## Who and why
- Operators of cable tunnels, substations and plant rooms need frequent inspection rounds in places where people shouldn't linger.
- We make specialist equipment and sell it through dealers, who install and service it on site.
- The product is a battery robot that hangs under an overhead rail. It looks about with a pan-tilt head carrying a zoom and a thermal camera.

## What it must do
- Run at 0.5 m/s, climb 60° slopes, and pass sideways bends and crests of 1,000 mm radius, measured at the rail's underside.
- Stay put on a slope without power.
- Work 8 hours per charge on a level round with halts.
- Pan without end, a turn in 8 s; tilt 90° up and down, end to end in 6 s; keep its aim when power fails.
- Measure -20 to 550 °C by thermal image, and distance, gas, air temperature, humidity and sound. Light its own view.
- Slow and stop for obstacles both ways; stop at the rail's end even if the controller fails.

## Limits
- On straight rail: 380 mm below the rail's underside with the head in any position, 180 mm to either side of its centre, 430 mm long.
- Robot mass: 45 kg.
- Damp, dusty interiors, 0 to 40 °C, no explosive gas. Body and head to IP54.

## Must fit
- Site hangers: M8 nuts for 10 mm slots, from above.
- Site dock: wireless transmitter facing the robot's side, 15 to 30 mm gap, centres within 10 mm; an adjustable cam marks home.
- Each robot ships with a bench length of rail, 650 mm at most, giving 160 mm of travel.

## Service
- With hand tools, a dealer changes the battery on the rail, and puts the robot on or off at an open end.

## Making
- 100 a year. We have a general machine and assembly shop. Regional suppliers offer casting, moulding, forging, sheet work, extrusion, machining, printing, springs, coatings and electronics.

**Design reasoning**

**Climbing a smooth rail**

The slope decides the drive. I allow 40 kg for the robot, so 60° pulls it back with 40 × 9.81 × sin 60° = 340 N. Driven wheels on top of a flange would be pressed there by only 196 N, and at a friction of 0.6 they'd pull 118 N. A rack would climb, but it would have to follow every bend in two planes. So I pinch the rail. Load rollers hang on the lower flange of an aluminium I-section, and a sprung 50 mm polyurethane wheel presses the underside. Four springs of 300 N, less the small rebound springs and the carrier's weight, leave about 1,130 N. That grips 0.6 × 1,130 = 680 N.

A 250 W motor gives 0.8 N m at 3,000 rpm. Through 15:1 at 90 % and a 25 mm radius that is 430 N, and 0.5 m/s needs 191 rpm at the wheel, or 2,865 at the motor. The reducer's 18 N m would be 720 N at the tread, and I limit short peaks to 660 N. A 1 N m spring-applied brake holds 1 × 15 / 0.025 = 600 N.

In line with the wheel, the gearmotor would start outside the carrier's cheek, 79 mm from the centre, and end at 79 + 62 + 112 = 253 mm. The limit is 180. I lay it beside the wheel instead, pointing across the rail, and join the two with a 25 mm toothed belt; its end is then at 152 mm. The reducer slides in a forked plate, where two set screws tension the belt and three screws lock it.

One driven wheel suffices. The other turns an encoder, which a tag reader corrects, so it needs only 127 N springs.

**Following the bends**

Each end has four side rollers on the flange's edges, 90 mm apart along the rail, and the ends are 200 mm apart. On one rigid frame the rollers would sit 55 and 145 mm from the middle. A 1,000 mm bend shifts the rail between those points by (145² − 55²) / 2,000 = 9 mm, against 0.4 mm of play. So there are two bogies on upright pivots. They need asin(100/1,000) = 5.7° and have 10°.

Each pivot runs in two 6004 bearings with rows 46 mm apart. If the robot pushes into a buffer at 660 N, the load acts at the roller's axis, 161 mm above the lower row, so the upper row carries 660 × 161 / 46 = 2.3 kN. Its static rating is 5 kN.

On the level, each load roller of the driven bogie carries (1,130 + 196) / 2 = 663 N, or about 330 N per 6900 bearing; I allow a tenth more on slopes. The roller stands 52 mm inboard of its side plate's mid-plane, which bends the plate outward by 34 N m. Two legs of 10 × 16 mm see 34,500 / 853 = 40 MPa. A steady push into the buffer also twists the plate and brings that to about 175 MPa, which mild steel still carries at its 235. The base's 5 mm ledges under those plates are weaker, so the base is S355; their stress under that push has yet to be worked out. The rollers are crowned, because the plates do give.

The crest is the tight spot. The gearmotor's top is 16.5 mm under the rail, and a 1,000 mm crest comes down about 14 mm over its outer corner. Climbing thrust tips the carrier and takes more; I estimate 1 mm left.

**Getting on and stopping at the ends**

The springs hang on threaded rods with their nuts on top of the side plates. Preload is 3.5 mm, and five turns back lower the seats 5 mm, so the carrier drops onto its base with the wheel 1.5 mm clear. With the nuts set, a free wheel stands 3.2 mm high, and a 3.5 mm ramp in each rail end takes it down.

At the rail's end a steel flag covers an inductive sensor 39 mm before the buffer. The sensor acts directly on the servo driver. Down a 60° slope 660 − 340 = 320 N is left to brake 40 kg, which takes 16 mm. Behind that, the buffer meets ½ × 40 × 0.5² = 5 J, and is rated for 30. The 16 mm needs a friction of 660 / 1,130 = 0.58; below about 0.4 the robot reaches the buffer on that slope. Each end of the bench rail uses 28 mm of stop, 50 of buffer, 16 of roller and 100 of half-wheelbase. A 640 mm length therefore leaves 252 mm between the buffers, and 174 under power between the end sensors. At 575 mm the sensors would leave 109, short of the 160 asked for.

**A body that opens on the rail**

An 8 mm steel deck hangs on the pivots. Four posts hang a 6 mm floor from it, with battery and head. Around them goes a folded tub with two removable side panels. The 680 Wh battery gives 680 / 50 = 13.6 h on paper. It slides out behind the pad panel once it is unplugged from the service side and two sprung straps are slackened, passing between the swivel housings. The boxed electronics hang on the steel end walls, which cool them, because there are no vents. The receiver coil sits in an acetal frame on the side, as steel over it would block the field.

Leads loop from the bogies through two grommets. Each lead to a panel has slack for 100 mm of pull-out.

**A head that stays where it points**

One pod with the cameras stacked would be 164 mm high and sweep a radius of 104 mm. With 16 mm of air under the body it would hang 168 + 120 + 104 = 392 mm down, over the limit. Two pods side by side sweep 76 mm and reach 168 + 92 + 76 = 336.

A belt drive would let the head sag without power. Both axes use a NEMA 17 stepper, a hardened worm and a 34-tooth bronze wheel. The worm's 4.8° lead locks at rest. The output is 0.16 × 34 × 0.4 = 2.2 N m. If the pods' 2.5 kg stood 20 mm off the tilt axis, that would need 0.5 N m. Pan runs at 60°/s and tilt at 40. Spaced 6804 bearings carry the pan, and one in each housing wall carries the tilt. A slip ring in the hollow spindle makes pan endless. The tilt leads enter the hollow cross shaft from a free loop of 83 mm.

**Making a hundred**

At this volume I avoid moulds and casting tools. Most bogie parts are milled from plate or turned from bar, and sheet parts are laser-cut and folded. The guards and the lead clip are nylon powder prints. Rail, head housing and pods have constant sections, so each is a sawn extrusion with machined ends. Wheels, belt, gearmotor, worm wheels, cameras and sensors are bought.

Carriers are built first, then the bogies round them, then both are hung in the deck. The lower body follows, then the finished head from outside, then units, battery and panels. The robot runs onto an open rail before the end stops go on.

**Against the brief**

The model doesn't have the overspeed catch, the second end switch and the lifting aid that are required below.

- Speed: met at 24 V, 0.5 m/s with 2,865 rpm of 3,000; on a low battery, to be tested. Slope: 430 N against 340 leaves 90 N for belt loss and rolling resistance, under 3 % of the 3.4 kN on wheels and rollers; to be worked out from the treads' data, then tested.
- Bends: met, 10° against 5.7°. Crests: about 1 mm of clearance, to be tested. As the carrier rises with tread wear, 1 mm of wear uses it up, so a new place for the gearmotor or a wear limit must be settled before release.
- Holding unpowered: met with a whole belt on a dry rail, 600 N against 340. On a damp, dusty one the friction must be measured, and the springs made stiffer if it is under 0.3. Missed if the belt breaks: the brake acts through it, so the robot is then free. Before release, an overspeed catch on the rail must be fitted that stops it without belt or wheel grip. Its force, its trip speed and its place on a bogie have to be worked out, and each kilogram of it takes 8.5 N of the slope's 90.
- Eight hours: allows a mean of 680 / 8 = 85 W. My 50 W isn't shown, and has to be added up for a level round; slopes shorten it.
- Pan: met, 6 s of 8 and endless. Tilt: met, 4.5 s of 6. Aim without power: met at rest by the locking worms; under shaking, to be tested.
- Instruments and lamps: met. The thermal core covers the range, and probe, ranger and microphone the rest.
- Obstacles: ultrasonic sensors look both ways; stopping to be tested. Rail end: met on a dry rail with the controller dead, as the sensor needs none. Missed if sensor or servo driver fails too and the drive keeps pushing: on the level the buffer then takes 5 + 660 × 0.02 = 18 J, and its force may peak near 2 × 18 / 0.02 = 1.8 kN. That would overload a swivel bearing and a side plate, so before release a second end switch, independent of sensor and servo driver, must cut the motor's supply and drop the brake ahead of the buffer, which on the level then meets only the 5 J; to be tested down 60° too, where the robot's weight pushes on until the brake grips. Its place on each bogie, what trips it and its leads' way into the stop loop have to be worked out. It must act within the 39 − 16 = 23 mm that the sensor's stop leaves before the buffer, which is 46 ms at full speed.
- Size: met, 336 of 380 mm down, 160 of 180 to the side at the air probe, 388 of 430 long with the ranger's lead. Mass: 40 kg, which leaves 5 for the catch; to be weighed with it.
- IP54: gasketed, with only membrane breathers in the pods; to be tested. 0 to 40 °C: open until the closed body's warming, with the battery on charge, is worked out and tested. The bogies are open.
- Hangers: met. Dock: coil and home switch are fitted; alignment to be tested on site, and charging power across 15 to 30 mm and 10 mm off centre.
- Bench rail: met, 640 mm, with 252 of travel between the buffers and 252 − 2 × 39 = 174 under power.
- Battery change: met with hand tools. Fitting at an open end: hand tools do for the screws, but 40 kg must be raised to the rail, and the lifting aid for that isn't in the model yet.
- Volume: processes suit 100 a year; not costed.

Some weak spots stay open. Below a friction of 340 / 1,130 = 0.3 the wheel slips on the steepest slope, so an oily or damp rail is a risk, which isn't closed until the catch has held on oiled rail. One millimetre of tread wear loses over a quarter of the spring force until the nuts are reset. At peak thrust the belt pulls 800 N and its slack run goes loose, since it is set to 320 N a span. It could then jump teeth, under the brake's 720 N too, so the setting must rise above 400 N once belt and reducer are shown to bear it. Changing it means slinging the body and opening one bogie side. The battery must come out before the head can come off, because the head's leads run under it.

design.py (build123d, millimetres) builds the pieces and their assembly, and ends with product, the parts list, where each made piece names the folder of its shop programs. Its other words: bodies: what moves as one, the first standing still; joins: how the copies of a body hold; joints: a tree, each at 0 in the pose drawn; stops: copies that meet at the end of a range; couples: gears, screws, belts and cables; springs: their two ends; cables: drawn only; order: each copy with the way it comes from, and how far; show: about six seconds of the product at work; stands: false if it is held, hung or bolted down; mounted: what a wall, door or bench holds; yearly: how many are made in a year; spec: the ratings, loads, sizes and flows of such a product; drives: what moves each axis; tools: tool points with their payload. Part 1 of 5:

FILE: design.py
"""Rail-mounted inspection robot: two sprung bogies under an I-rail, a battery body, a twin-pod pan-tilt head."""
import functools
import math

from build123d import *


# ---------------------------------------------------------------- standards
X, Y, Z = Vector(1, 0, 0), Vector(0, 1, 0), Vector(0, 0, 1)
UP, DOWN = (Align.CENTER, Align.CENTER, Align.MIN), (Align.CENTER, Align.CENTER, Align.MAX)
BOTH = (-1, 1)
PITCH = {3: 0.5, 4: 0.7, 5: 0.8, 6: 1, 8: 1.25}  # ISO metric coarse
CLEAR = {3: 3.4, 4: 4.5, 5: 5.5, 6: 6.6, 8: 9}  # ISO 273, medium
SINK = 2.24  # ISO 10642 head, in diameters
BEARINGS = {625: (5, 16, 5), 6000: (10, 26, 8), 6004: (20, 42, 12), 6804: (20, 32, 7), 6900: (10, 22, 6)}
LEAD_IN = 0.5
EDGE_BREAK = 0.3  # on the cut edges of pieces too long for the tumbler
SLIP = 0.04  # play of a pilot or sliding seat, off the shaft
TIGHT = 0.01  # interference of the bearing ring that is pressed, on a k5 journal or in an M7 seat
EASY = 0.01  # play of the other ring, which slides on a g6 journal or in an H7 seat
KM4_D, KM4_T, KM4_THREAD, KM4_FACE_D, KM4_SLOT = 32, 6, 20, 26, (4, 2)  # bearing locknut DIN 981 KM4, M20 x 1
MB4_D, MB4_T, MB4_TABS, MB4_TAB_W, MB4_TAB_R, MB4_LEAN = 36, 1, 11, 3.8, 8.5, 25  # tab washer DIN 5406 MB4
TAB_SLOT_W, TAB_SLOT_L, TAB_SLOT_R = 4.2, 11, 8.2  # in a shaft's end, for the MB4's inner tab
LOCKNUT_H = KM4_T + MB4_T
KEY_W, KEY_L, KEY_SUNK = 5, 20, 3  # DIN 6885 A
CAM_KEY_W, CAM_KEY_L, CAM_KEY_SUNK = 2, 6, 1.2  # DIN 6885 A
KEEPER_D, KEEPER_L, KEEPER_OFF = 9.4, 6, 3.3  # ISO 7380-2 M4, whose flange laps over a bearing's outer ring
FLOAT = 0.15  # end float that takes up the lengths between two bearings
GASKET_T, GASKET_GAP = 2, 1.3  # closed-cell EPDM foam, squeezed 35 %

# ---------------------------------------------------------------- body: origin in the middle of its underside
HEAD_Z, NECK_TOP = 46, 92  # the tilt axis over the head's underside, and the body over that axis
BODY_Z = HEAD_Z + NECK_TOP
BODY_L, BODY_H, CORNER_X, CORNER_Z = 320, 92, 42, 22
BODY_W = 240
SHEET, BEND_R = 2, 2
LID_Z = BODY_H - SHEET
TUB_TOP, LID_GASKET_W = LID_Z - GASKET_GAP, 6
DECK_L, DECK_W, DECK_T = 300, 220, 8
DECK_NOTCH = (-133, -90)  # the gearmotor hangs into the deck, left of this x and behind this y
FLOOR_L, FLOOR_W, FLOOR_T, FLOOR_CHANNEL = 224, 224, 6, 88
FLOOR_TOP = SHEET + FLOOR_T
POST_D, POSTS = 14, [(i * 80, j * 101) for i in BOTH for j in BOTH]
GROMMETS, GROMMET_D = [(-18, 78), (22, 94)], 20
GROMMET_HOLES = [[(-3, 3, 6), (-3, -4, 4), (4, 4.5, 3), (3, -4.5, 2), (5.5, -0.5, 2.5)],
                 [(0, -4, 3), (-4, 0, 3), (4, 0, 2.5), (0, 4, 2.5)]]  # x, y and the cable that each grips
BOND_SCREW = (46, -88)
PANEL_GAP, PANEL_FLANGE, PANEL_FLANGE_Z = 0.3, 22, 25
PANEL_SCREW_Y, PANEL_SCREW_Z = 106, (38, 76)
PANEL_GASKET_T, PANEL_GASKET_W, PANEL_SQUEEZE = 5, 4, 1.2
PAD_L, PAD_H, PAD_Z, PAD_FRAME_T, PAD_COVER_T, PAD_BEVEL = 166, 76, 44, 18, 3, 2
PAD_SCREWS = [(-78, 0), (78, 0), (0, -33), (0, 33)]
COIL_L, COIL_H, COIL_R, COIL_T, COIL_LEAD_X, COIL_LEAD_D = 144, 54, 8, 14, -62, 7
PAD_GASKET_W, PAD_GROOVES = 3, (0, PAD_FRAME_T - GASKET_GAP)  # round the coil, on both faces of its frame
BATTERY_X, BATTERY_Y, BATTERY_H, BATTERY_AT = 138, 176, 70, -24
GRIP, GRIP_LIP, BATTERY_PLUG, BATTERY_PLUG_AT = (90, 22, 36), (6, 14), (32, 8, 16), (10, 52)
PLUG_NOSE, PLUG_TIGHT = (BATTERY_PLUG[0] - 4, BATTERY_PLUG[2] - 4, 8), 0.04  # the plug holds by friction
CUSHION_T, CUSHION_L, CUSHION_SQUEEZE = 5, 130, 1.6
BATTERY_PLAY, BATTERY_CHAMFER = 1.5, 2
STRAP_T, STRAP_W, STRAP_Y, STRAP_FOOT, STRAP_SCREW_X, STRAP_SPRING_HOLE, STRAP_LIFT = 1.5, 20, (-62, 52), 89, 82, 8, 4
STRAP_SPRING = dict(wire=0.5, outer=7, active_coils=3, free_length=12, fitted_length=FLOOR_T)  # 4.5 N as fitted, 1.5 N with the strap 4 up
TRAY_L, TRAY_W, TRAY_T, TRAY_Y, TRAY_SCREWS = 140, 47, 6, 89.5, [(-10, 95), (45, 95)]
TRAY_TOP = FLOOR_TOP + TRAY_T
# The units hang on the end walls, which cool them: end, side, height of their middle, width, thickness, and columns and rows of plugs
UNITS = {"servo": (-1, 1, 54.5, 55, 34, 4, 2), "charger": (-1, -1, 54.5, 55, 30, 2, 1), "computer": (1, -1, 54.5, 55, 40, 4, 1), "router": (1, 1, 69, 26, 30, 4, 1), "converter": (1, 1, 40, 26, 30, 4, 1)}
UNIT_Y, UNIT_L, UNIT_SCREW_X, UNIT_PLUG, UNIT_PLUG_PITCH = 66, 60, 22, (12, 10, 10), (15, 22)
MAIN_BOARD, MAIN_BOARD_AT, MAIN_BOARD_RISE = (96, 44), (18, 90), 10
MAIN_BOARD_HOLES = [(i * 44, j * 18) for i in BOTH for j in BOTH]
MAIN_PLUGS = {"supply": (-34, 17), "contactor": (-25, 17), "stop": (-16, 17), "left sonar": (-6, 17), "right sonar": (5, 17), "limit": (16, 17), "brake": (25, 17), "bus": (34.5, 17),
              "head": (-31, -17), "tag": (-16, -17), "encoder": (20, -17), "ranger": (33, -17)}
BOARD_T, BOARD_R, PLUG_H = 1.6, 2, 5
CONTACTOR_AT, CONTACTOR_H, FUSE_AT, FUSE_H, SMALL_UNIT_SCREW_Y, UNIT_FOOT = (-57, 90), 28, (-37, 90), 22, 19, 2
FUSE_W, CHARGE_FUSE_AT = 11, (-100, 86)
STOP_BUTTON_AT, POWER_SWITCH_AT, PROBE_AT, ANTENNA_AT, BUTTON_D, BUTTON_L, PROBE_L = (-50, 66), (54, 66), (0, 66), (100, 56), 22, 30, 16
SONAR_Z, SONAR_L = 56, 14
HEAD_BOLTS, HEAD_CABLE_D = [(i * 41, j * 72) for i in BOTH for j in BOTH], 25  # head mount: four M6 from below, round the leads' hole

# ---------------------------------------------------------------- bogie: origin on its swivel axis, on top of the deck
DECK_TOP = BODY_Z + BODY_H + DECK_T
BOGIE_X, SWIVEL = 100, 10
BASE_W, BASE_T, BASE_GAP, LEDGE_T = 88, 10, 1, 5
LEAD_GROOVE_Y, LEAD_GROOVE = -74, (6, 3)  # for the tag reader's lead
BELT_RELIEF = (-26, -36)  # the ledge runs in under the belt's lower run, left of this x and before this y
LEDGE_TOP, BASE_TOP = BASE_GAP + LEDGE_T, BASE_GAP + BASE_T
PLATE_Y, PLATE_T = 80, 16
PLATE_OUT, ROD_Y = PLATE_Y + PLATE_T, PLATE_Y + PLATE_T / 2
LEG_X, SLOT_W, SLOT_Z, PLATE_R = 16, 12, 15, 3.5
BAR_X, BAR_Z, BAR_TOP, BOSS_R = 34.5, 66, 87, 15
EAR_X, EAR_T = 53, 5
GUIDE_X, EAR_COLUMNS, EAR_ROWS = 45, (-4, 4), (70, 76.5, 83)
FOOT_SCREW_X, FOOT_SCREW_Y = 38, 86
LEG_SCREW_X, LEG_SCREW_Y = 11, 86
DECK_PLUG_D, DECK_PLUGS = 14, [(i * BOGIE_X + k * LEG_SCREW_X, -LEG_SCREW_Y) for i in BOTH for k in BOTH]  # the near leg screws come out downward through deck and lid
ROD_X, ROD_D, ROD_TOP, ROD_TOP_THREAD = 26.5, 6, 111, 26
ROD_Z, ROD_FLATS, ROD_FLATS_L = 6, 4, 5
SEAT_Z, SEAT_D, SEAT_FLATS, SEAT_T, SEAT_H, SPRING_GUIDE_D = 16, 15, 13, 3, 8, 9
ROD_FOOT_THREAD = SEAT_Z + SEAT_H - ROD_Z
RAIL_Z, FLANGE_W, FLANGE_T = 68, 100, 16
ROLLER_D, ROLLER_W, ROLLER_Y = 32, 26, 23
ROLLER_CORE_D, ROLLER_CROWN, ROLLER_SPACER_D, ROLLER_SPACER_BORE = 26, 0.25, 13, 10.2
AXLE_Z = RAIL_Z + FLANGE_T + ROLLER_D / 2
AXLE_SPIGOT, AXLE_COLLAR, AXLE_WASHER_D, AXLE_WASHER_T = 14, 28, 24, 2
GUIDE_D, GUIDE_W, GUIDE_PLAY, GUIDE_TOP = 26, 11, 0.4, 83
GUIDE_Y = (FLANGE_W + GUIDE_D) / 2 + GUIDE_PLAY
GUIDE_BRACKET_W, GUIDE_BRACKET_T, GUIDE_ARM_T = 16, 13, 6
WHEEL_D, WHEEL_W, WHEEL_CORE_D, HUB_D, HUB_L = 50, 40, 38, 28, 10
WHEEL_Z = RAIL_Z - WHEEL_D / 2
SHAFT_D, WHEEL_BORE, SHAFT_COLLAR_D, SHAFT_END, SHAFT_SHOULDER_Y = 14, 17, 20, 92, -35
KEYS = [(0, SHAFT_D / 2 - KEY_SUNK, 50), (0, WHEEL_BORE / 2 - KEY_SUNK, -8)]  # the keyways' floors on the wheel shaft
CHEEK_Y, CHEEK_T, CHEEK_W, CHEEK_TOP, LIFT = 66, 13, 80, 61, 1.5
LUG_W, LUG_Z, LUG_T = 14, 42, 6
CLIP_X, CLIP_Z, CLIP_SCREWS, CLIP_T, CLIP_EYE = (34, 46), (37.5, 58.5), [(37, 41), (37, 55)], 3, (43, LEAD_GROOVE_Y)
BUSH_D, BUSH_BORE, FLOAT_BORE, BUSH_FLANGE_D, BUSH_FLANGE_T, BUSH_SPIGOT = 9, 6.2, 7, 14, 1, 4
BUSH_SLEEVE, BUSH_NOSE_D = 12, 8.8  # a near bush runs on inside both springs, and its upper end slips through the lug
SPRING_Z, SPRING_TOP = SEAT_Z + SEAT_T, LUG_Z - BUSH_FLANGE_T
TIE_X, TIE_Z, TIE_D, TIE_HEAD_DEPTH, TIE_PILOT, TIE_PILOT_L = 32, 31, 14, 6, 10, 2.5
TIE_POCKET, TIE_SPACER_BORE = TIE_PILOT_L + 0.5, TIE_PILOT + 0.2
MOUNT_Y, MOUNT_Z, MOUNT_H, MOUNT_T = -22, 38.5, 43, 8  # the motor and encoder plates, from their far face
DRIVE_SPRING = dict(wire=2.8, outer=15, active_coils=4, free_length=25.5, fitted_length=SPRING_TOP - SPRING_Z)  # 300 N as fitted, under the driven wheel
MAIN_SPRING = dict(wire=2.2, outer=14, active_coils=4, free_length=25.5, fitted_length=SPRING_TOP - SPRING_Z)  # 127 N as fitted, under the idle wheel
REBOUND_SPRING = dict(wire=1.2, outer=12, active_coils=7, free_length=20.5, fitted_length=BAR_Z - LUG_Z - LUG_T)  # 6 N as fitted
# GT3 285-5MGT-25, set to 320 N a span: the rated thrust pulls 520 N in it, the brake 720 N and the peak 800 N
PULLEY_TEETH, BELT_PITCH, BELT_W, BELT_T, BELT_CENTRES, PULLEY_L = 26, 5, 25, 1.7, 77.5, 30
PULLEY_FLANGE_D, PULLEY_FLANGE_T, PULLEY_WASHER_D, PULLEY_WASHER_T = 44, 1.5, 18, 2
PULLEY_D = PULLEY_TEETH * BELT_PITCH / math.pi - 1.14
# The gearmotor's top is 16.5 under the rail; the crest of a 1,000 mm radius comes down 14 over it
MOTOR_DROP, MOTOR_SIZE, MOTOR_CORNER, MOTOR_L, REDUCER_L, REDUCTION = 20, 57, 8, 112, 62, 15
MOTOR_X, MOTOR_Z = -math.sqrt(BELT_CENTRES**2 - MOTOR_DROP**2), WHEEL_Z - MOTOR_DROP
BELT_SLOPE = math.degrees(math.asin(MOTOR_DROP / BELT_CENTRES))
OUTPUT_COLLAR_D, TENSION, REDUCER_PILOT, REDUCER_CIRCLE = 17, 3, 32, 48
FORK_END, TENSION_BAR_W, TENSION_BAR_L, TENSION_SCREW_Y, TENSION_SCREW_L = 17, 10, 50, 20, 12  # along and across the belt, from the reducer's axis
MOTOR_PILOT, MOTOR_HOLES, MOTOR_SHAFT_D, MOTOR_KEY_W = 38.1, 47.14, 8, 3  # NEMA 23
GUARD_R, GUARD_H, GUARD_WALL, GUARD_SCREWS = 26, 39, 2, [(-44.5, 22.5), (-44.5, 40)]
GUARD_SPLIT, GUARD_LUGS, GUARD_LUG_W, GUARD_LUG_T = -CHEEK_W / 2 - 0.5, [(30, 51), (21, 21)], 8, 3
HOOD_X, HOOD_TOP, HOOD_Y, HOOD_CHAMFER = -55, 66, (-56, -76), 14  # it reaches down and out as far as the lowered pulley needs
READER_X, READER_Z, READER_W, READER_H, READER_T = -47.5, 18, 12, 36, 10
ENCODER_D, ENCODER_L, TETHER_T, TETHER_W, TETHER_X = 42, 18, 0.3, 10, 27
SWITCH_X, SWITCH_Z, SWITCH_W, SWITCH_T, SWITCH_H, SWITCH_PLATE_T = -48, 45, 24, 20, 38, 4
SWITCH_SCREWS = [(SWITCH_X + i * 8, SWITCH_Z + 4) for i in BOTH]
RANGER_X, RANGER_Z, RANGER_SIZE, RANGER_SCREWS = 53, 44, (20, 28, 20), [(47, 48), (59, 48)]
END_SENSOR_W, END_SENSOR_T, END_SENSOR_Z, END_SENSOR_TOP = 16, 10, 79.5, 114  # on each bogie's far outer ear
PIVOT_FLANGE_D, PIVOT_FLANGE_T, PIVOT_PILOT, PIVOT_CIRCLE = 40, 8, 16, 29
PIVOT_SEAT_Z = BASE_GAP - PIVOT_FLANGE_T - 2
CUP_D, CUP_SPIGOT, CUP_FLANGE_D, CUP_FLANGE_T, CUP_CIRCLE = 56, 52, 78, 7, 68
CUP_RIM, RIM_GROOVE = 2, (45, 54, 2)  # the cup's rim stands over the deck, in a groove under the base: its diameters and depth
SWIVEL_SEAL_D, SWIVEL_SEAL_Z, CUP_O_RING, LID_HOLE_D = 47, -3.5, (CUP_SPIGOT, 2.5), 58.5  # the lid's hole is the O-ring's groove
CUP_KEEPER_R = BEARINGS[6004][1] / 2 + KEEPER_OFF
SWIVEL_SPACER = 34  # the ball rows stand 46 apart: the peak thrust at a buffer gives 2.3 kN, against a static rating of 5 kN
CUP_BOTTOM = PIVOT_SEAT_Z - 2 * BEARINGS[6004][2] - SWIVEL_SPACER
STOP_PIN_D, STOP_PIN_R = 6, 56  # the stop screw's shank
LEAD_X, LEAD_Y = 9.3, 10  # where leads are tied beside a carrier's tie

# ---------------------------------------------------------------- rail: origin on its underside, over the body's middle
RAIL_FROM, RAIL_TO, RAIL_H, WEB_W, CROWN_W, CROWN_T = -300, 340, 129, 30, 70, 20  # the end sensors leave 174 of travel under power
RAIL_WALL, FLANGE_VOID, WEB_GROOVES, EDGE_GROOVE = 5, 11, (58, 90), 6.5
RAMP_L, RAMP_W, RAMP_RISE = 40, 48, 3.5  # in the underside at each end; a free wheel stands 3.2 high
STOP_L, STOP_W, STOP_H, STOP_Y, STOP_SCREWS = 28, 28, 33, 36, (7, 21)
BUFFER_D, BUFFER_L, BUFFER_STUD, BUFFER_Z = 40, 50, 10, 21
FLAG_L, FLAG_W, FLAG_T, FLAG_SCREWS = 88, 20, 3, [(STOP_L / 2, -8), (STOP_L / 2, 8)]
STOP_REACH = STOP_L + BUFFER_L + ROLLER_D / 2 + BOGIE_X
TRAVEL = [RAIL_FROM + STOP_REACH, RAIL_TO - STOP_REACH]

# ---------------------------------------------------------------- head: origin where pan and tilt cross
NECK_W, NECK_Z, NECK_FLANGE_W, NECK_FLANGE_T, NECK_BORE, NECK_WEB = 76, 66, 100, 5, 44, 4
NECK_R, NECK_ROOT, NECK_BLEND = 8, 4, 3
NECK_FLANGE_L, O_RING, O_RING_GROOVE = 156, (44, 2), (2.7, 1.5)  # bore and cord, width and depth
CASE_W, CASE_R, CASE_TOP = 102, 6, 53
CASE_L, CASE_WALL, RIB_X, RIB_W = 132, 3.5, 38, 37
SHIM_T, SHIM_SLOT = 0.5, 3.6  # between case and cap
CASE_RIM = CASE_TOP - SHIM_T
SPIGOT_PLAY = 0.6  # on each side, in a hollow as extruded (EN 12020-2)
CASE_SCREW_X = 43
CASE_SCREWS = [(i * CASE_SCREW_X, j * 10) for i in BOTH for j in BOTH]
CAP_T, CAP_CHAMFER, CAP_BOSS_D, CAP_BOSS_TOP = 11, 9.5, 40, 82
COVER_T, COVER_PAD_D = 6, 5.6
CASE_Z = COVER_T + GASKET_GAP - HEAD_Z
HEAD_SHAFT_D, HEAD_RING_D, HEAD_BEARING_W = BEARINGS[6804]
HEAD_SEAT_D = HEAD_RING_D - TIGHT
INNER_SHOULDER_D, OUTER_SHOULDER_D, SEAL_D, SEAL_W = 23.5, 29, 25, 4
PAN_SPACER, PAN_KEEPER_X = 9, HEAD_RING_D / 2 + KEEPER_OFF
PAN_SEAT_TOP = CASE_TOP + 2 * HEAD_BEARING_W + PAN_SPACER
SPINDLE_FLANGE_D, SPINDLE_FLANGE_T, SPINDLE_PILOT, SPINDLE_CIRCLE, SPINDLE_BORE = 38, 5, 16, 29, 10
SLIP_RING_D, SLIP_RING_L, SLIP_RING_RISE, ROTOR_FLATS, ROTOR_L = 12.5, 25, 10, 5, 6.5
HEAD_GROMMET_D, HEAD_GROMMET_Z, HEAD_GROMMET_L, HEAD_LEAD_D, HEAD_LEAD_Y = 12, 79, 5, 3.5, 2
SPINDLE_TOP = NECK_TOP - 1
MODULE, TEETH, CENTRES, BACKLASH, PRESSURE_ANGLE = 1, 34, 23, 0.03, 20  # a tenth of a degree of play
GEAR_FACE, GEAR_L, GEAR_HUB_D, GEAR_SCREW_AT, FLAT_DEPTH, SCREW_FLAT = 7, 17.5, 29, 11.5, 0.8, 9
WORM_LEAD, WORM_D, WORM_ROOT_D, WORM_GAP, WORM_FROM, WORM_TO, WORM_CHAMFER = 3.15, 13.9, 9.4, 0.66, -8, 7, 2.4
WORM_END, WORM_SHOULDER, WORM_SHOULDER_D, WORM_TIP, WORM_SPACER_BORE = 14, -14, 7.5, -38, 5.1
HOUSING_D, HOUSING_L, HOUSING_FLANGE_T, HOUSING_SCREW_Y, HOUSING_PLAY, WORM_FLANGE = 20, 15, 5, 14, 0.8, (18, 1)
COUPLING_D, COUPLING_FROM, COUPLING_L, COUPLING_SCREW_AT = 12.7, 8.5, 16, 2.75
PAN_WORM, TILT_WORM = (CENTRES, 31), (-25.5, CENTRES)  # x and z of the two parallel worms
PAN_GEAR_Z, TILT_GEAR_X = PAN_WORM[1] - GEAR_FACE / 2, TILT_WORM[0] + GEAR_FACE / 2
SPINDLE_Z = PAN_GEAR_Z - LOCKNUT_H - 0.5
SLIP_RING_Z = SPINDLE_Z + SLIP_RING_RISE
WALL_Y, MOTOR_WALL_Y, MOTOR_WALL_W, MOTOR_WALL_T, BEARING_WALL_W, BEARING_WALL_T, WALL_GROOVE = 19, 21, 92, 6, 90, 6, 1
WALL_SCREW_X, BEARING_WALL_Z = (-30, -16, 16, 30), -17
WALL_FRONT, WALL_MIDDLE = -WALL_Y - BEARING_WALL_T, -WALL_Y - BEARING_WALL_T / 2
NEMA, NEMA_L, NEMA_HOLES, NEMA_PILOT, NEMA_SHAFT_D, NEMA_SHAFT_L, NEMA_FLAT = 42, 34, 31, 22, 5, 8, 2  # NEMA 17
CAM_D, CAM_BORE, CAM_L, CAM_LOBE, SENSOR_GAP = 28, HEAD_SHAFT_D + 0.05, CASE_TOP - PAN_GEAR_Z - GEAR_L, 6, 0.5
ARM_W, ARM_T, ARM_Z, ARM_SCREWS = 11, 2.5, 16.5, [(0, 25), (0, 31.5)]
HEAD_BOARD, HEAD_BOARD_Z, HEAD_BOARD_RISE = (80, 67), 17.5, 16
HEAD_BOARD_HOLES = [(i * 36, j * 29.5) for i in BOTH for j in BOTH]
HEAD_PLUGS = {"ring": (-22, -28.5), "camera": (10, -28.5), "thermal": (25, -28.5), "tilt": (-23, 28.5), "pan": (23, 28.5), "tilt home": (-10, 28.5), "pan home": (10, 28.5)}
TILT_SEAT_X, TILT_BORE, TILT_END, TILT_END_FLAT = 39.5, 12, 66.5, 1.2
TILT_HOLE_X, TILT_HOLE_D, TILT_HOLE_FLAT, TILT_HOLE_FLAT_L, TILT_GROMMET_RIM = 16, 10, 10, 16, 1.5  # where the leads enter the shaft
LOOM_D, LOOM_BEND_R, LOOM_X, LOOM_Z, LOOM_SCREW_X, LOOM_CLIP_W, LOOM_CLIP_T = 5.5, 9.5, -8, -21, -15.5, 8, 2  # the tilt's six leads as one bundle, and its clip
LOOP_Y, LOOP_W, LOOP_TOP = 22, 28, 8  # the back of their free loop, and the room that the two walls leave it
TILT_CAM_X = TILT_SEAT_X - CAM_L
HOME_SENSORS, HOME_PITCH = [(0, PAN_GEAR_Z + GEAR_L + CAM_LOBE / 2), (TILT_CAM_X + CAM_LOBE / 2, 0)], 0.5  # M5 x 0.5
TILT_STOP, TILT_PIN_D, TILT_PIN_L, TILT_PIN_R, TILT_GROOVE = 95, 4, 16, 21, 2
POD_HUB_W, POD_HUB_Z, POD_HUB_T, POD_HUB_SLIT, CLAMP_Z, POD_HUB_SCREWS = 36, (-20, 26), 8, 4, -14.5, [(-12, 17), (12, 17)]
POD_X, POD_W, POD_H, POD_R, COLLAR_D = 96, 80, 82, 8, 32
POD_L, POD_WALL = 119, 4
POD_IN = POD_X - POD_W / 2
BEZEL_RIM, BEZEL_T, BEZEL_INSET, BACK_T, POD_HEAD_DEPTH = 3.2, 15, 0.8, 13, 9
POD_FACE = POD_L / 2 + GASKET_GAP + BEZEL_RIM
POD_TIE_L = round(2 * POD_FACE - BEZEL_T - BACK_T)  # the spacers between bezel and back set the gaskets' squeeze
POD_SCREWS = [(i * 30, j * 31) for i in BOTH for j in BOTH]
POD_FIX_X, POD_FIX_Y = 22, 55  # the screws through the pod's underside
LENS_Z, WINDOW_D, GLASS_T, PORT_DEPTH = 9, 41, 2, 2.5
LAMPS, LAMP_D, LAMP_STEM, LIGHT_SENSOR_AT, LIGHT_SENSOR_D = [(-27, 24), (-16, -27), (15, -27)], 12, 9, (30, 24), 7
STRIP_AT, STRIP_L, STRIP_W, STRIP_DEPTH = (-29, -12), 50, 8, 1.5
THERMAL_D, THERMAL_CONE, GERMANIUM_D, MIC_Z, MIC_D, MIC_HOLE_D, MIC_RINGS = 26, 6, 30, -27, 14, 1.6, (5.5, 11)
SHELF_Z, SHELF_W, SHELF_FROM, SHELF_LEG_TOP = -16, 40, -40, 14
ZOOM_CAMERA, THERMAL_CAMERA = (46, 50, -43, 35, 32, -60), (42, 46, -38, 14, 28, -53)  # width, height, front, back, barrel, nose
SHELF_SCREWS, CAMERA_SCREWS = [(-12, 4), (12, 4)], [(i * 12, y) for i in BOTH for y in (-30, 4)]
NETWORK_W, NETWORK_Y, NETWORK_H, NETWORK_SCREWS = 28, (12, 44), 9, [(-10, 39), (10, 39)]


# ================================================================ helpers
def at(point, way=Z, x=None):
    """A place whose z points along way."""
    return Plane(origin=point, x_dir=x, z_dir=way).location


def upright(y):
    """The place of a plate that stands along the rail: its sketch is x and height, its thickness runs from y toward -Y."""
    return Plane.XZ.offset(-y).location


def ring_of(d, count=4, start=45, centre=(0, 0)):
    return [(centre[0] + d / 2 * math.cos(a), centre[1] + d / 2 * math.sin(a)) for a in (math.radians(start + k * 360 / count) for k in range(count))]


def level(points, z):
    return [(x, y, z) for x, y in points]


def block(x, y, z, mode=Mode.ADD):
    with Locations((sum(x) / 2, sum(y) / 2, sum(z) / 2)):
        Box(abs(x[1] - x[0]), abs(y[1] - y[0]), abs(z[1] - z[0]), mode=mode)


def disc(d, z0, z1, mode=Mode.ADD, where=((0, 0),)):
    with Locations(*level(where, min(z0, z1))):
        Cylinder(d / 2, abs(z1 - z0), align=UP, mode=mode)


def slab(w, h, r, z0, z1, mode=Mode.ADD, centre=(0, 0)):
    with BuildSketch(Plane.XY.offset(z0)) as outline:
        with Locations(centre):
            RectangleRounded(w, h, r)
    extrude(outline.sketch, z1 - z0, mode=mode)


def drilled(points, out, d, depth, lead_in=0.0):
    """Holes that open toward out."""
    with Locations(*[at(p, out) for p in points]):
        Cylinder(d / 2, depth, align=DOWN, mode=Mode.SUBTRACT)
        if lead_in:
            Cone(d / 2, d / 2 + lead_in, lead_in, align=DOWN, mode=Mode.SUBTRACT)


def tapped(points, out, m, depth):
    """Blind threads, the core hole three pitches deeper."""
    drilled(points, out, m, depth)
    drilled(points, out, round(m - PITCH[m], 1), depth + 3 * PITCH[m])


def sunk(points, out, m, depth):
    """Clearance holes for ISO 10642 heads."""
    drilled(points, out, CLEAR[m], depth, (SINK * m - CLEAR[m]) / 2)


def turned(steps, mode=Mode.ADD, ends=(LEAD_IN, LEAD_IN)):
    """Revolves steps (d, from z, to z) with chamfered ends; taken away, it is a bore with its lead-ins."""
    points = [(d / 2, z) for d, *span in steps for z in span]
    flare = 1 if mode == Mode.SUBTRACT else -1
    (r0, z0), (r1, z1), (c0, c1) = points[0], points[-1], ends
    first = [(r0 + flare * c0, z0), (r0, z0 + c0)] if c0 else [(r0, z0)]
    last = [(r1, z1 - c1), (r1 + flare * c1, z1)] if c1 else [(r1, z1)]
    with BuildSketch(Plane.XZ) as half:
        Polygon((0, z0), *first, *points[1:-1], *last, (0, z1), align=None)
    revolve(half.sketch, Axis.Z, mode=mode)


def folded(line, t, r, plane):
    """The section of a sheet of thickness t along a centre line, bent with inside radius r."""
    points = [Vector(p) for p in line]
    ways = [(b - a).normalized() for a, b in zip(points, points[1:])]
    pairs = list(zip([ways[0], *ways], [*ways, ways[-1]]))
    sides = {k: [p + Z.cross(a + b) * (k * t / 2 / (1 + a.dot(b))) for p, (a, b) in zip(points, pairs)] for k in BOTH}
    with BuildSketch(plane) as section:
        Polygon(*sides[-1], *sides[1][::-1], align=None)
        for k in BOTH:
            for corner, (a, b) in zip(sides[k][1:-1], pairs[1:-1]):
                fillet(section.vertices().sort_by_distance(corner)[0], r if k * a.cross(b).Z > 0 else r + t)
    return section.sketch


def corners(sketch, points):
    return [sketch.vertices().sort_by_distance(p)[0] for p in points]


def hexagon(across, z0, z1, mode=Mode.ADD):
    with BuildSketch(Plane.XY.offset(z0)) as outline:
        RegularPolygon(across / 2, 6, major_radius=False)
    extrude(outline.sketch, z1 - z0, mode=mode)


def keyed_bore(z0, z1, d=SHAFT_D):
    disc(d, z0, z1, Mode.SUBTRACT)
    block((-KEY_W / 2, KEY_W / 2), (0, d / 2 + KEY_W - KEY_SUNK + 0.3), (z0, z1), Mode.SUBTRACT)


def keyway(floor, out, w, length):
    """Along z, round-ended, from the middle of its floor toward out."""
    with BuildSketch(Plane(origin=floor, x_dir=Z, z_dir=out)) as slot:
        SlotOverall(length, w)
    extrude(slot.sketch, w, mode=Mode.SUBTRACT)


def spacer(bore, outside, length):
    with BuildPart() as part:
        turned([(outside, 0, length)], ends=(0.3, 0.3))
        turned([(bore, 0, length)], Mode.SUBTRACT, (0.3, 0.3))
    return part.part


# ================================================================ standard parts
@functools.cache
def screw(head, m, length):
    """ISO 4762 cap, ISO 7380 button, ISO 10642 countersunk or ISO 4026 set screw."""
    with BuildPart() as part:
        disc(m, -length, 0)
        if head == "cap":
            top = m
            disc({3: 5.5, 4: 7, 5: 8.5, 6: 10}[m], 0, top)
        elif head == "button":
            top, r = 0.55 * m, {3: 2.85, 4: 3.8, 5: 4.75, 6: 5.25, 8: 7}[m]
            with BuildSketch(Plane.XZ) as dome:
                with BuildLine():
                    Polyline((0.4 * m, top), (0, top), (0, 0), (r, 0), (r, 0.15 * top))
                    RadiusArc((0.4 * m, top), (r, 0.15 * top), 1.3 * m)
                make_face()
            revolve(dome.sketch, Axis.Z)
        else:
            top = 0
            if head == "sunk":
                Cone(m / 2, SINK * m / 2, (SINK - 1) * m / 2, align=DOWN)
        hexagon({"cap": 0.8, "set": 0.5}.get(head, 0.62) * m, top - 0.4 * m, top, Mode.SUBTRACT)
    return part.part


@functools.cache
def nut(m, across, height):
    with BuildPart() as part:
        hexagon(across, 0, height)
        disc(m, 0, height, Mode.SUBTRACT)
    return part.part


@functools.cache
def nyloc(m):
    """ISO 7040."""
    across, height, top = {5: (8, 4.7, 6.2), 6: (10, 5.2, 7)}[m]
    with BuildPart() as part:
        hexagon(across, 0, height)
        turned([(across - 0.5, height, top)], ends=(0, LEAD_IN))
        disc(m, 0, top, Mode.SUBTRACT)
    return part.part


@functools.cache
def keeper():
    with BuildPart() as part:
        add(screw("button", 4, KEEPER_L))
        disc(KEEPER_D, 0, 0.6)
    return part.part


@functools.cache
def sleeve(bore, outside, length):
    with BuildPart() as part:
        disc(outside, 0, length)
        disc(bore, 0, length, Mode.SUBTRACT)
    return part.part


def inner_ring(number):
    d, outside, w = BEARINGS[number]
    return sleeve(d, d + 0.32 * (outside - d), w)


@functools.cache
def outer_ring(number):
    """With its balls and seals."""
    d, outside, w = BEARINGS[number]
    with BuildPart() as part:
        disc(outside, 0, w)
        race = d + 0.68 * (outside - d)
        turned([(race, 0, 0.3), (d + 0.32 * (outside - d) + 0.2, 0.3, w - 0.3), (race, w - 0.3, w)], Mode.SUBTRACT, (0, 0))
    return part.part


@functools.cache
def dowel(d, length):
    with BuildPart() as part:
        turned([(d, 0, length)], ends=(0.1 * d, 0.1 * d))
    return part.part


@functools.cache
def clinch_nut(m):
    shank, d, h = {3: (4.2, 6.3, 1.5), 4: (5.4, 7.9, 2)}[m]
    with BuildPart() as part:
        turned([(shank, -0.9, 0), (d, 0, h)], ends=(0, 0))
        disc(m, -0.9, h, Mode.SUBTRACT)
    return part.part


@functools.cache
def standoff(m, length):
    """Hexagon spacer, male below and female above."""
    with BuildPart() as part:
        hexagon({3: 5.5, 4: 7}[m], 0, length)
        disc(m, -5, 0)
        disc(m, length - 7.5, length, Mode.SUBTRACT)
    return part.part


def make_locknut():
    """Its bevelled face at z = 0."""
    r, face, (w, depth) = KM4_D / 2, KM4_FACE_D / 2, KM4_SLOT
    with BuildPart() as part:
        with BuildSketch(Plane.XZ):
            Polygon((KM4_THREAD / 2, -KM4_T), (r, -KM4_T), (r, (face - r) * math.tan(math.radians(30))), (face, 0), (KM4_THREAD / 2, 0), align=None)
        revolve(axis=Axis.Z)
        with PolarLocations(r, 4):
            Box(2 * depth, w, KM4_T, align=DOWN, mode=Mode.SUBTRACT)
    return part.part


def make_tab_washer():
    """On the locknut's face. Its inner tab lies in the shaft's slot, and the outer tab on +x is bent into the tightened nut."""
    r, face, slot = MB4_D / 2, KM4_FACE_D / 2, KM4_D / 2 - KM4_SLOT[1]
    drop, tab = (r - face) * math.tan(math.radians(MB4_LEAN)), (-MB4_TAB_W / 2, MB4_TAB_W / 2)
    with BuildPart() as part:
        with BuildSketch(Plane.XZ):
            under = [(KM4_THREAD / 2, 0), (face, 0), (r, -drop)]
            Polygon(*under, *[(x, z + MB4_T) for x, z in under[::-1]], align=None)
        revolve(axis=Axis.Z)
        with BuildSketch():
            Circle(face + 0.8)
            with PolarLocations(face, MB4_TABS):
                Rectangle(face, MB4_TAB_W)
        extrude(amount=KM4_T, both=True, mode=Mode.INTERSECT)
        block((MB4_TAB_R, face - 1), tab, (0, MB4_T))
        block((slot + MB4_T, r), (-MB4_TAB_W / 2 - 0.1, MB4_TAB_W / 2 + 0.1), (-KM4_T, MB4_T), Mode.SUBTRACT)
        block((slot, slot + MB4_T), tab, (slot - r, 0))
    return part.part


@functools.cache
def key(w, length):
    with BuildPart() as part:
        with BuildSketch():
            SlotOverall(length, w, rotation=90)
        extrude(amount=w)
    return part.part


def o_ring(bore, cord):
    with BuildPart() as part:
        Torus((bore + cord) / 2, cord / 2)
    return part.part


def lip_seal(shaft, seat):
    """DIN 3760."""
    with BuildPart() as part:
        with BuildSketch(Plane.XZ):
            r, R = shaft / 2, seat / 2
            Polygon((r, 0.6), (r + 1, 0.6), (r + 1.4, SEAL_W - 1), (R - 1, SEAL_W - 1), (R - 1, 0), (R, 0), (R, SEAL_W), (r + 0.6, SEAL_W), (r, 1.6), align=None)
        revolve(axis=Axis.Z)
    return part.part


# ================================================================ rail
def rail_section():
    """Across the rail and up from its underside. The T-slot takes M8 nuts of the 10 mm series."""
    w, web, crown, under = FLANGE_W / 2, WEB_W / 2, CROWN_W / 2, RAIL_H - CROWN_T
    with BuildSketch() as section:
        half = [(w, 0), (w, FLANGE_T), (web, FLANGE_T), (web, under), (crown, under), (crown, RAIL_H)]
        Polygon(*half, *[(-a, b) for a, b in half[::-1]], align=None)
        fillet(corners(section, [(i * crown, RAIL_H) for i in BOTH]), 4)
        fillet(corners(section, [(i * web, z) for i in BOTH for z in (FLANGE_T, under)]), 2)
        fillet(corners(section, [(i * a, b) for i in BOTH for a, b in ((w, 0), (w, FLANGE_T), (crown, under))]), 1)
        with Locations(*[(i * web, z) for i in BOTH for z in WEB_GROOVES], *[(i * w, EDGE_GROOVE) for i in BOTH]):
            Circle(1.2, mode=Mode.SUBTRACT)
        with Locations((0, (under + RAIL_WALL) / 2)):  # voids
            RectangleRounded(WEB_W - 2 * RAIL_WALL, under - RAIL_WALL, 2, mode=Mode.SUBTRACT)
        with Locations(*[(i * (web + FLANGE_VOID / 2), FLANGE_T / 2) for i in BOTH]):
            RectangleRounded(FLANGE_VOID, FLANGE_T - 2 * RAIL_WALL, 2, mode=Mode.SUBTRACT)
        with Locations(*[(i * (crown + web - RAIL_WALL) / 2, under + CROWN_T / 2) for i in BOTH]):
            RectangleRounded(crown - web - RAIL_WALL, CROWN_T - 2 * RAIL_WALL, 2, mode=Mode.SUBTRACT)
        with Locations((0, under + CROWN_T / 2)):
            RectangleRounded(20, CROWN_T - 2 * RAIL_WALL, 1, mode=Mode.SUBTRACT)
        with Locations((0, RAIL_H)):
            Rectangle(10, CROWN_T, mode=Mode.SUBTRACT)
    return section.sketch


RAIL_ENDS = [(RAIL_FROM, 1), (RAIL_TO, -1)]
RAIL_HOLES = [(end + way * x, STOP_Y) for end, way in RAIL_ENDS for x in STOP_SCREWS]


def make_rail():
    """The ramps at its ends press the sprung wheels down as the robot is run on"""
    with BuildPart() as part:
        extrude(Plane.YZ.offset(RAIL_FROM) * rail_section(), RAIL_TO - RAIL_FROM)
        sunk(level(RAIL_HOLES, 0), -Z, 5, FLANGE_T)
        for end, way in RAIL_ENDS:
            with BuildSketch(Plane.XZ):
                Polygon((end, 0), (end + way * RAMP_L, 0), (end, RAMP_RISE), align=None)
            extrude(amount=RAMP_W / 2, both=True, mode=Mode.SUBTRACT)
    return part.part


def make_end_stop():
    """Stands on the far side of the flange and meets the load roller"""
    with BuildPart() as part:
        slab(STOP_L, STOP_W, 2, 0, STOP_H, centre=(STOP_L / 2, 0))
        tapped([(x, 0, 0) for x in STOP_SCREWS], -Z, 5, 11)
        tapped([(STOP_L, 0, BUFFER_Z)], X, 8, BUFFER_STUD + 2)
        tapped(level(FLAG_SCREWS, STOP_H), Z, 4, 7)
    return part.part


def make_buffer():
    """Takes the robot's 5 J at a quarter of its length, and 18 J with the drive still pushing"""
    with BuildPart() as part:
        turned([(8, -BUFFER_STUD, 0), (BUFFER_D, 0, BUFFER_L)], ends=(0, 2))
    return part.part


def make_end_flag():
    """Its tongue covers a bogie's end sensor 39 before the buffer is met, and the drive stops in 16; it is turned over for the other end"""
    inner, outer = (PLATE_OUT + END_SENSOR_T / 2 - STOP_Y + j * FLAG_W / 2 for j in BOTH)
    with BuildPart() as part:
        with BuildSketch() as outline:
            Polygon((0, -STOP_W / 2), (STOP_L - 1, -STOP_W / 2), (STOP_L - 1, inner), (FLAG_L, inner), (FLAG_L, outer), (0, outer), align=None)
            fillet(outline.vertices(), 3)
        extrude(amount=FLAG_T)
        drilled(level(FLAG_SCREWS, FLAG_T), Z, CLEAR[4], FLAG_T)
    return part.part


# ================================================================ bogie
EAR_HOLES = [(i * GUIDE_X + dx, z) for i in BOTH for z in EAR_ROWS for dx in EAR_COLUMNS]
TIES = [(i * TIE_X, TIE_Z) for i in BOTH]


def make_bogie_base():
    with BuildPart() as part:
        slab(BASE_W, 2 * PLATE_OUT, 2, BASE_GAP, BASE_TOP)
        for j in BOTH:
            block((-BASE_W, BASE_W), (j * PLATE_Y, j * PLATE_OUT), (LEDGE_TOP, BASE_TOP), Mode.SUBTRACT)
        block((-BASE_W, BASE_W), [LEAD_GROOVE_Y + j * LEAD_GROOVE[0] / 2 for j in BOTH], (BASE_TOP - LEAD_GROOVE[1], BASE_TOP), Mode.SUBTRACT)
        slab(BASE_W + 2 * BELT_RELIEF[0], 2 * (PLATE_OUT + BELT_RELIEF[1]), 6, LEDGE_TOP, BASE_TOP, Mode.SUBTRACT, (-BASE_W / 2, -PLATE_OUT))
        drilled([(i * ROD_X, j * ROD_Y, LEDGE_TOP) for i in BOTH for j in BOTH], Z, CLEAR[ROD_D], LEDGE_T)
        drilled([(i * FOOT_SCREW_X, j * FOOT_SCREW_Y, LEDGE_TOP) for i in BOTH for j in BOTH], Z, 4, LEDGE_T)
        sunk([(i * LEG_SCREW_X, j * LEG_SCREW_Y, BASE_GAP) for i in BOTH for j in BOTH], -Z, 5, LEDGE_T)
        drilled([(0, 0, BASE_GAP)], -Z, PIVOT_PILOT, BASE_T, LEAD_IN)
        add(Pos(0, 0, BASE_GAP) * sleeve(*RIM_GROOVE), mode=Mode.SUBTRACT)
        sunk(level(ring_of(PIVOT_CIRCLE), BASE_TOP), Z, 5, BASE_T)
        drilled([(0, STOP_PIN_R, BASE_TOP)], Z, STOP_PIN_D, BASE_T)
    return part.part


def make_side_plate():
    """A foot, two legs beside the axle slot, a bar with its ears, and the load roller's boss."""
    with BuildPart() as part:
        with BuildSketch() as outline:
            half = [(BASE_W / 2, LEDGE_TOP), (BASE_W / 2, BASE_TOP), (LEG_X, BASE_TOP), (LEG_X, BAR_Z), (EAR_X, BAR_Z), (EAR_X, BAR_TOP), (BOSS_R, BAR_TOP), (BOSS_R, AXLE_Z)]
            Polygon(*half, *[(-x, z) for x, z in half[::-1]], align=None)
            fillet(corners(outline, [(i * x, z) for i in BOTH for x, z in (half[2], half[3], half[6])]), PLATE_R)
            fillet(corners(outline, [(i * EAR_X, z) for i in BOTH for z in (BAR_Z, BAR_TOP)]), 2)
            with Locations((0, AXLE_Z)):
                Circle(BOSS_R)
            with Locations((0, (SLOT_Z + BAR_Z) / 2)):
                RectangleRounded(SLOT_W, BAR_Z - SLOT_Z, PLATE_R + 1, mode=Mode.SUBTRACT)
        extrude(amount=PLATE_T)
        for i in BOTH:
            block((i * BAR_X, i * EAR_X), (BAR_Z, BAR_TOP), (0, PLATE_T - EAR_T), Mode.SUBTRACT)
        drilled([(0, AXLE_Z, 0)], -Z, AXLE_SPIGOT, PLATE_T, LEAD_IN)
        drilled(level(EAR_HOLES, PLATE_T), Z, CLEAR[3], EAR_T)
        drilled([(i * ROD_X, BAR_TOP, PLATE_T / 2) for i in BOTH], Y, ROD_D + 0.1, BAR_TOP - BAR_Z, LEAD_IN)
        drilled([(i * ROD_X, LEDGE_TOP, PLATE_T / 2) for i in BOTH], -Y, ROD_D + 0.1, BASE_TOP - LEDGE_TOP)
        drilled([(i * FOOT_SCREW_X, LEDGE_TOP, FOOT_SCREW_Y - PLATE_Y) for i in BOTH], -Y, CLEAR[4], BASE_TOP - LEDGE_TOP)
        tapped([(i * LEG_SCREW_X, LEDGE_TOP, LEG_SCREW_Y - PLATE_Y) for i in BOTH], -Y, 5, 13)
    return part.part


def make_spring_rod():
    """M6 at both ends. It hangs from its nut on the bar, so the nut sets the spring's force, and five turns back free the spring; a spanner holds the flats."""
    length = ROD_TOP - ROD_Z
    with BuildPart() as part:
        turned([(ROD_D, 0, length)])
        for i in BOTH:
            block((i * ROD_FLATS / 2, i * ROD_D), (-ROD_D, ROD_D), (length - ROD_FLATS_L, length), Mode.SUBTRACT)
    return part.part


def make_spring_seat():
    """Screwed up to the end of the rod's lower thread, with flats for a spanner"""
    with BuildPart() as part:
        turned([(SEAT_D, 0, SEAT_T), (SPRING_GUIDE_D, SEAT_T, SEAT_H)], ends=(0.3, 0.3))
        disc(ROD_D, 0, SEAT_H, Mode.SUBTRACT)
        for i in BOTH:
            block((i * SEAT_FLATS / 2, i * SEAT_D), (-SEAT_D, SEAT_D), (0, SEAT_T), Mode.SUBTRACT)
    return part.part


def bush(bore, spigot, nose=None):
    """Origin under the lug. The spring holds its flange home, and its two ends centre the springs"""
    low, high, seat = -BUSH_FLANGE_T - spigot, LUG_T + spigot, BUSH_D + 0.03
    upper = [(seat, 0, LUG_T), (nose, LUG_T, high)] if nose else [(seat, 0, high)]
    with BuildPart() as part:
        turned([(SPRING_GUIDE_D, low, -BUSH_FLANGE_T), (BUSH_FLANGE_D, -BUSH_FLANGE_T, 0), *upper], ends=(0.3, 0.3))
        disc(bore, low, high, Mode.SUBTRACT)
    return part.part


def make_rod_bush():
    """The near pair guides the carrier, and its length keeps the carrier level against the wheel's thrust"""
    return bush(BUSH_BORE, BUSH_SLEEVE, BUSH_NOSE_D)


def make_float_bush():
    """The far pair takes up the lengths across the bogie"""
    return bush(FLOAT_BORE, BUSH_SPIGOT)


def coil(spring):
    return sleeve(spring["outer"] - 2 * spring["wire"], spring["outer"], spring["fitted_length"])


def make_drive_spring():
    return coil(DRIVE_SPRING)


def make_main_spring():
    return coil(MAIN_SPRING)


def make_rebound_spring():
    return coil(REBOUND_SPRING)


AXLE_SEAT = PLATE_Y - ROLLER_Y - ROLLER_W  # from the side plate to the roller
AXLE_END = AXLE_SEAT + ROLLER_W - 0.3  # short of the roller, so that the washer clamps the inner rings


def make_load_axle():
    """From the side plate's inner face toward the web."""
    with BuildPart() as part:
        turned([(AXLE_SPIGOT - SLIP, LEAD_IN - PLATE_T, 0), (AXLE_COLLAR, 0, AXLE_SEAT - 3), (ROLLER_SPACER_D, AXLE_SEAT - 3, AXLE_SEAT), (BEARINGS[6900][0] - EASY, AXLE_SEAT, AXLE_END)])
        tapped([(0, 0, LEAD_IN - PLATE_T)], -Z, 8, 16)
        tapped([(0, 0, AXLE_END)], Z, 6, 11)
    return part.part

def make_roller_core():
    """At 330 N each, its two bearings last 30,000 h at full speed."""
    _, seat, w = BEARINGS[6900]
    with BuildPart() as part:
        disc(ROLLER_CORE_D, 0, ROLLER_W)
        turned([(seat - TIGHT, 0, w), (seat - 2.5, w, ROLLER_W - w), (seat - TIGHT, ROLLER_W - w, ROLLER_W)], Mode.SUBTRACT, (0.3, 0.3))
    return part.part


def make_roller_tread():
    """Crowned, so that it runs on its middle as the side plate gives"""
    core, rim = ROLLER_CORE_D / 2, ROLLER_D / 2 - ROLLER_CROWN
    with BuildPart() as part:
        with BuildSketch(Plane.XZ):
            with BuildLine():
                Polyline((rim, 1), (rim - 1, 0), (core, 0), (core, ROLLER_W), (rim - 1, ROLLER_W), (rim, ROLLER_W - 1))
                ThreePointArc((rim, ROLLER_W - 1), (ROLLER_D / 2, ROLLER_W / 2), (rim, 1))
            make_face()
        revolve(axis=Axis.Z)
    return part.part


def make_roller_spacer():
    """Between the inner rings"""
    return spacer(ROLLER_SPACER_BORE, ROLLER_SPACER_D, ROLLER_W - 2 * BEARINGS[6900][2])


def tread(bore, d, z0, z1):
    with BuildPart() as part:
        turned([(d, z0, z1)], ends=(1, 1))
        disc(bore, z0, z1, Mode.SUBTRACT)
    return part.part


def make_guide_bracket():
    """Hangs a side roller from an ear; origin on the roller's axis, under the arm."""
    back = GUIDE_Y - PLATE_OUT + EAR_T
    with BuildPart() as part:
        with BuildSketch():
            Circle(GUIDE_BRACKET_W / 2)
            Rectangle(GUIDE_BRACKET_W, -back, align=(Align.CENTER, Align.MAX))
        extrude(amount=GUIDE_ARM_T)
        block((-GUIDE_BRACKET_W / 2, GUIDE_BRACKET_W / 2), (back, back + GUIDE_BRACKET_T), (BAR_Z + 0.5 - GUIDE_TOP, 0))
        drilled([(0, 0, 0)], -Z, CLEAR[5], GUIDE_ARM_T)
        tapped([(dx, back, z - GUIDE_TOP) for dx in EAR_COLUMNS for z in EAR_ROWS], -Y, 3, 7)
    return part.part


def make_cheek():
    """One side of the sprung carrier: its lugs ride on the rods, its lower edge ends the stroke on the base."""
    _, seat, w = BEARINGS[6000]
    with BuildPart() as part:
        slab(CHEEK_W, CHEEK_TOP - BASE_TOP - LIFT, 5, 0, CHEEK_T, centre=(0, (CHEEK_TOP + BASE_TOP + LIFT) / 2))
        for i in BOTH:
            block((i * ROD_X - LUG_W / 2, i * ROD_X + LUG_W / 2), (LUG_Z, LUG_Z + LUG_T), (CHEEK_T, ROD_Y - CHEEK_Y + LUG_W / 2))
        drilled([(i * ROD_X, LUG_Z + LUG_T, ROD_Y - CHEEK_Y) for i in BOTH], Y, BUSH_D, LUG_T, 0.3)
        drilled([(0, WHEEL_Z, 0)], -Z, seat + EASY, w + FLOAT, LEAD_IN)
        drilled([(0, WHEEL_Z, 0)], -Z, seat - 4, CHEEK_T)
        drilled(level(TIES, CHEEK_T), Z, CLEAR[6], CHEEK_T)
        drilled(level(TIES, CHEEK_T), Z, 10.5, TIE_HEAD_DEPTH)
        drilled(level(TIES, 0), -Z, TIE_PILOT, TIE_POCKET)
        tapped(level(CLIP_SCREWS, CHEEK_T), Z, 3, 6.5)
    return part.part


def make_tie():
    """From the far cheek's inner face. Its pilots line up both cheeks and the plate between them"""
    shoulder, end = CHEEK_Y - MOUNT_Y, 2 * CHEEK_Y + TIE_PILOT_L
    with BuildPart() as part:
        turned([(TIE_PILOT - SLIP, -TIE_PILOT_L, 0), (TIE_D, 0, shoulder), (TIE_PILOT - SLIP, shoulder, end)])
        tapped([(0, 0, -TIE_PILOT_L)], -Z, 6, 13)
        tapped([(0, 0, end)], Z, 6, 13)
    return part.part


def make_tie_spacer():
    length = CHEEK_Y + MOUNT_Y - MOUNT_T
    with BuildPart() as part:
        turned([(TIE_D, 0, length)])
        disc(TIE_SPACER_BORE, 0, length, Mode.SUBTRACT)
    return part.part


def make_lead_clip():
    """On the driven carrier's near cheek; the tag reader's lead is pressed into its eye."""
    x, y = CLIP_EYE[0], -CLIP_EYE[1] - CHEEK_Y
    with BuildPart() as part:
        slab(CLIP_X[1] - CLIP_X[0], CLIP_Z[1] - CLIP_Z[0], 2, CHEEK_T, CHEEK_T + CLIP_T, centre=(sum(CLIP_X) / 2, sum(CLIP_Z) / 2))
        block((CHEEK_W / 2 + 0.3, CLIP_X[1]), (CLIP_Z[0] + 2, CLIP_Z[1] - 2), (y - 3, CHEEK_T))
        drilled([(x, CLIP_Z[1], y)], Y, 2.2, CLIP_Z[1] - CLIP_Z[0])
        block((x - 0.8, x + 0.8), CLIP_Z, (y - 3, y), Mode.SUBTRACT)
        drilled(level(CLIP_SCREWS, CHEEK_T + CLIP_T), Z, CLEAR[3] + 0.2, CLIP_T)
    return part.part


def make_wheel_shaft():
    """Along the wheel's axis from the middle of the rail, +z toward the pulley; keyways on +y."""
    d, _, w = BEARINGS[6000]
    seat, end = SHAFT_D - 0.02, CHEEK_Y + w + 1
    with BuildPart() as part:
        turned([(d - 0.2, -SHAFT_END, -end), (d + TIGHT, -end, -CHEEK_Y), (seat, -CHEEK_Y, 3 - CHEEK_Y), (WHEEL_BORE - 0.02, 3 - CHEEK_Y, WHEEL_W / 2),
                (SHAFT_COLLAR_D, WHEEL_W / 2, -SHAFT_SHOULDER_Y), (seat, -SHAFT_SHOULDER_Y, CHEEK_Y), (d + TIGHT, CHEEK_Y, end), (d - 0.2, end, SHAFT_END)])
        for floor in KEYS:
            keyway(floor, Y, KEY_W, KEY_L)
    return part.part


WHEEL_SCREW_AT, PULLEY_SCREW_AT, COLLAR_SCREW_AT = -(WHEEL_W + HUB_L) / 2, PULLEY_L / 2, PULLEY_L - 4


def make_wheel_core():
    with BuildPart() as part:
        turned([(HUB_D, -WHEEL_W / 2 - HUB_L, -WHEEL_W / 2), (WHEEL_CORE_D, -WHEEL_W / 2, WHEEL_W / 2)], ends=(LEAD_IN, 0))
        keyed_bore(-WHEEL_W / 2 - HUB_L, WHEEL_W / 2, WHEEL_BORE)
        drilled([(0, -HUB_D / 2, WHEEL_SCREW_AT)], -Y, 4, HUB_D / 2)
    return part.part


BELT_AT = (PULLEY_L - BELT_W) / 2
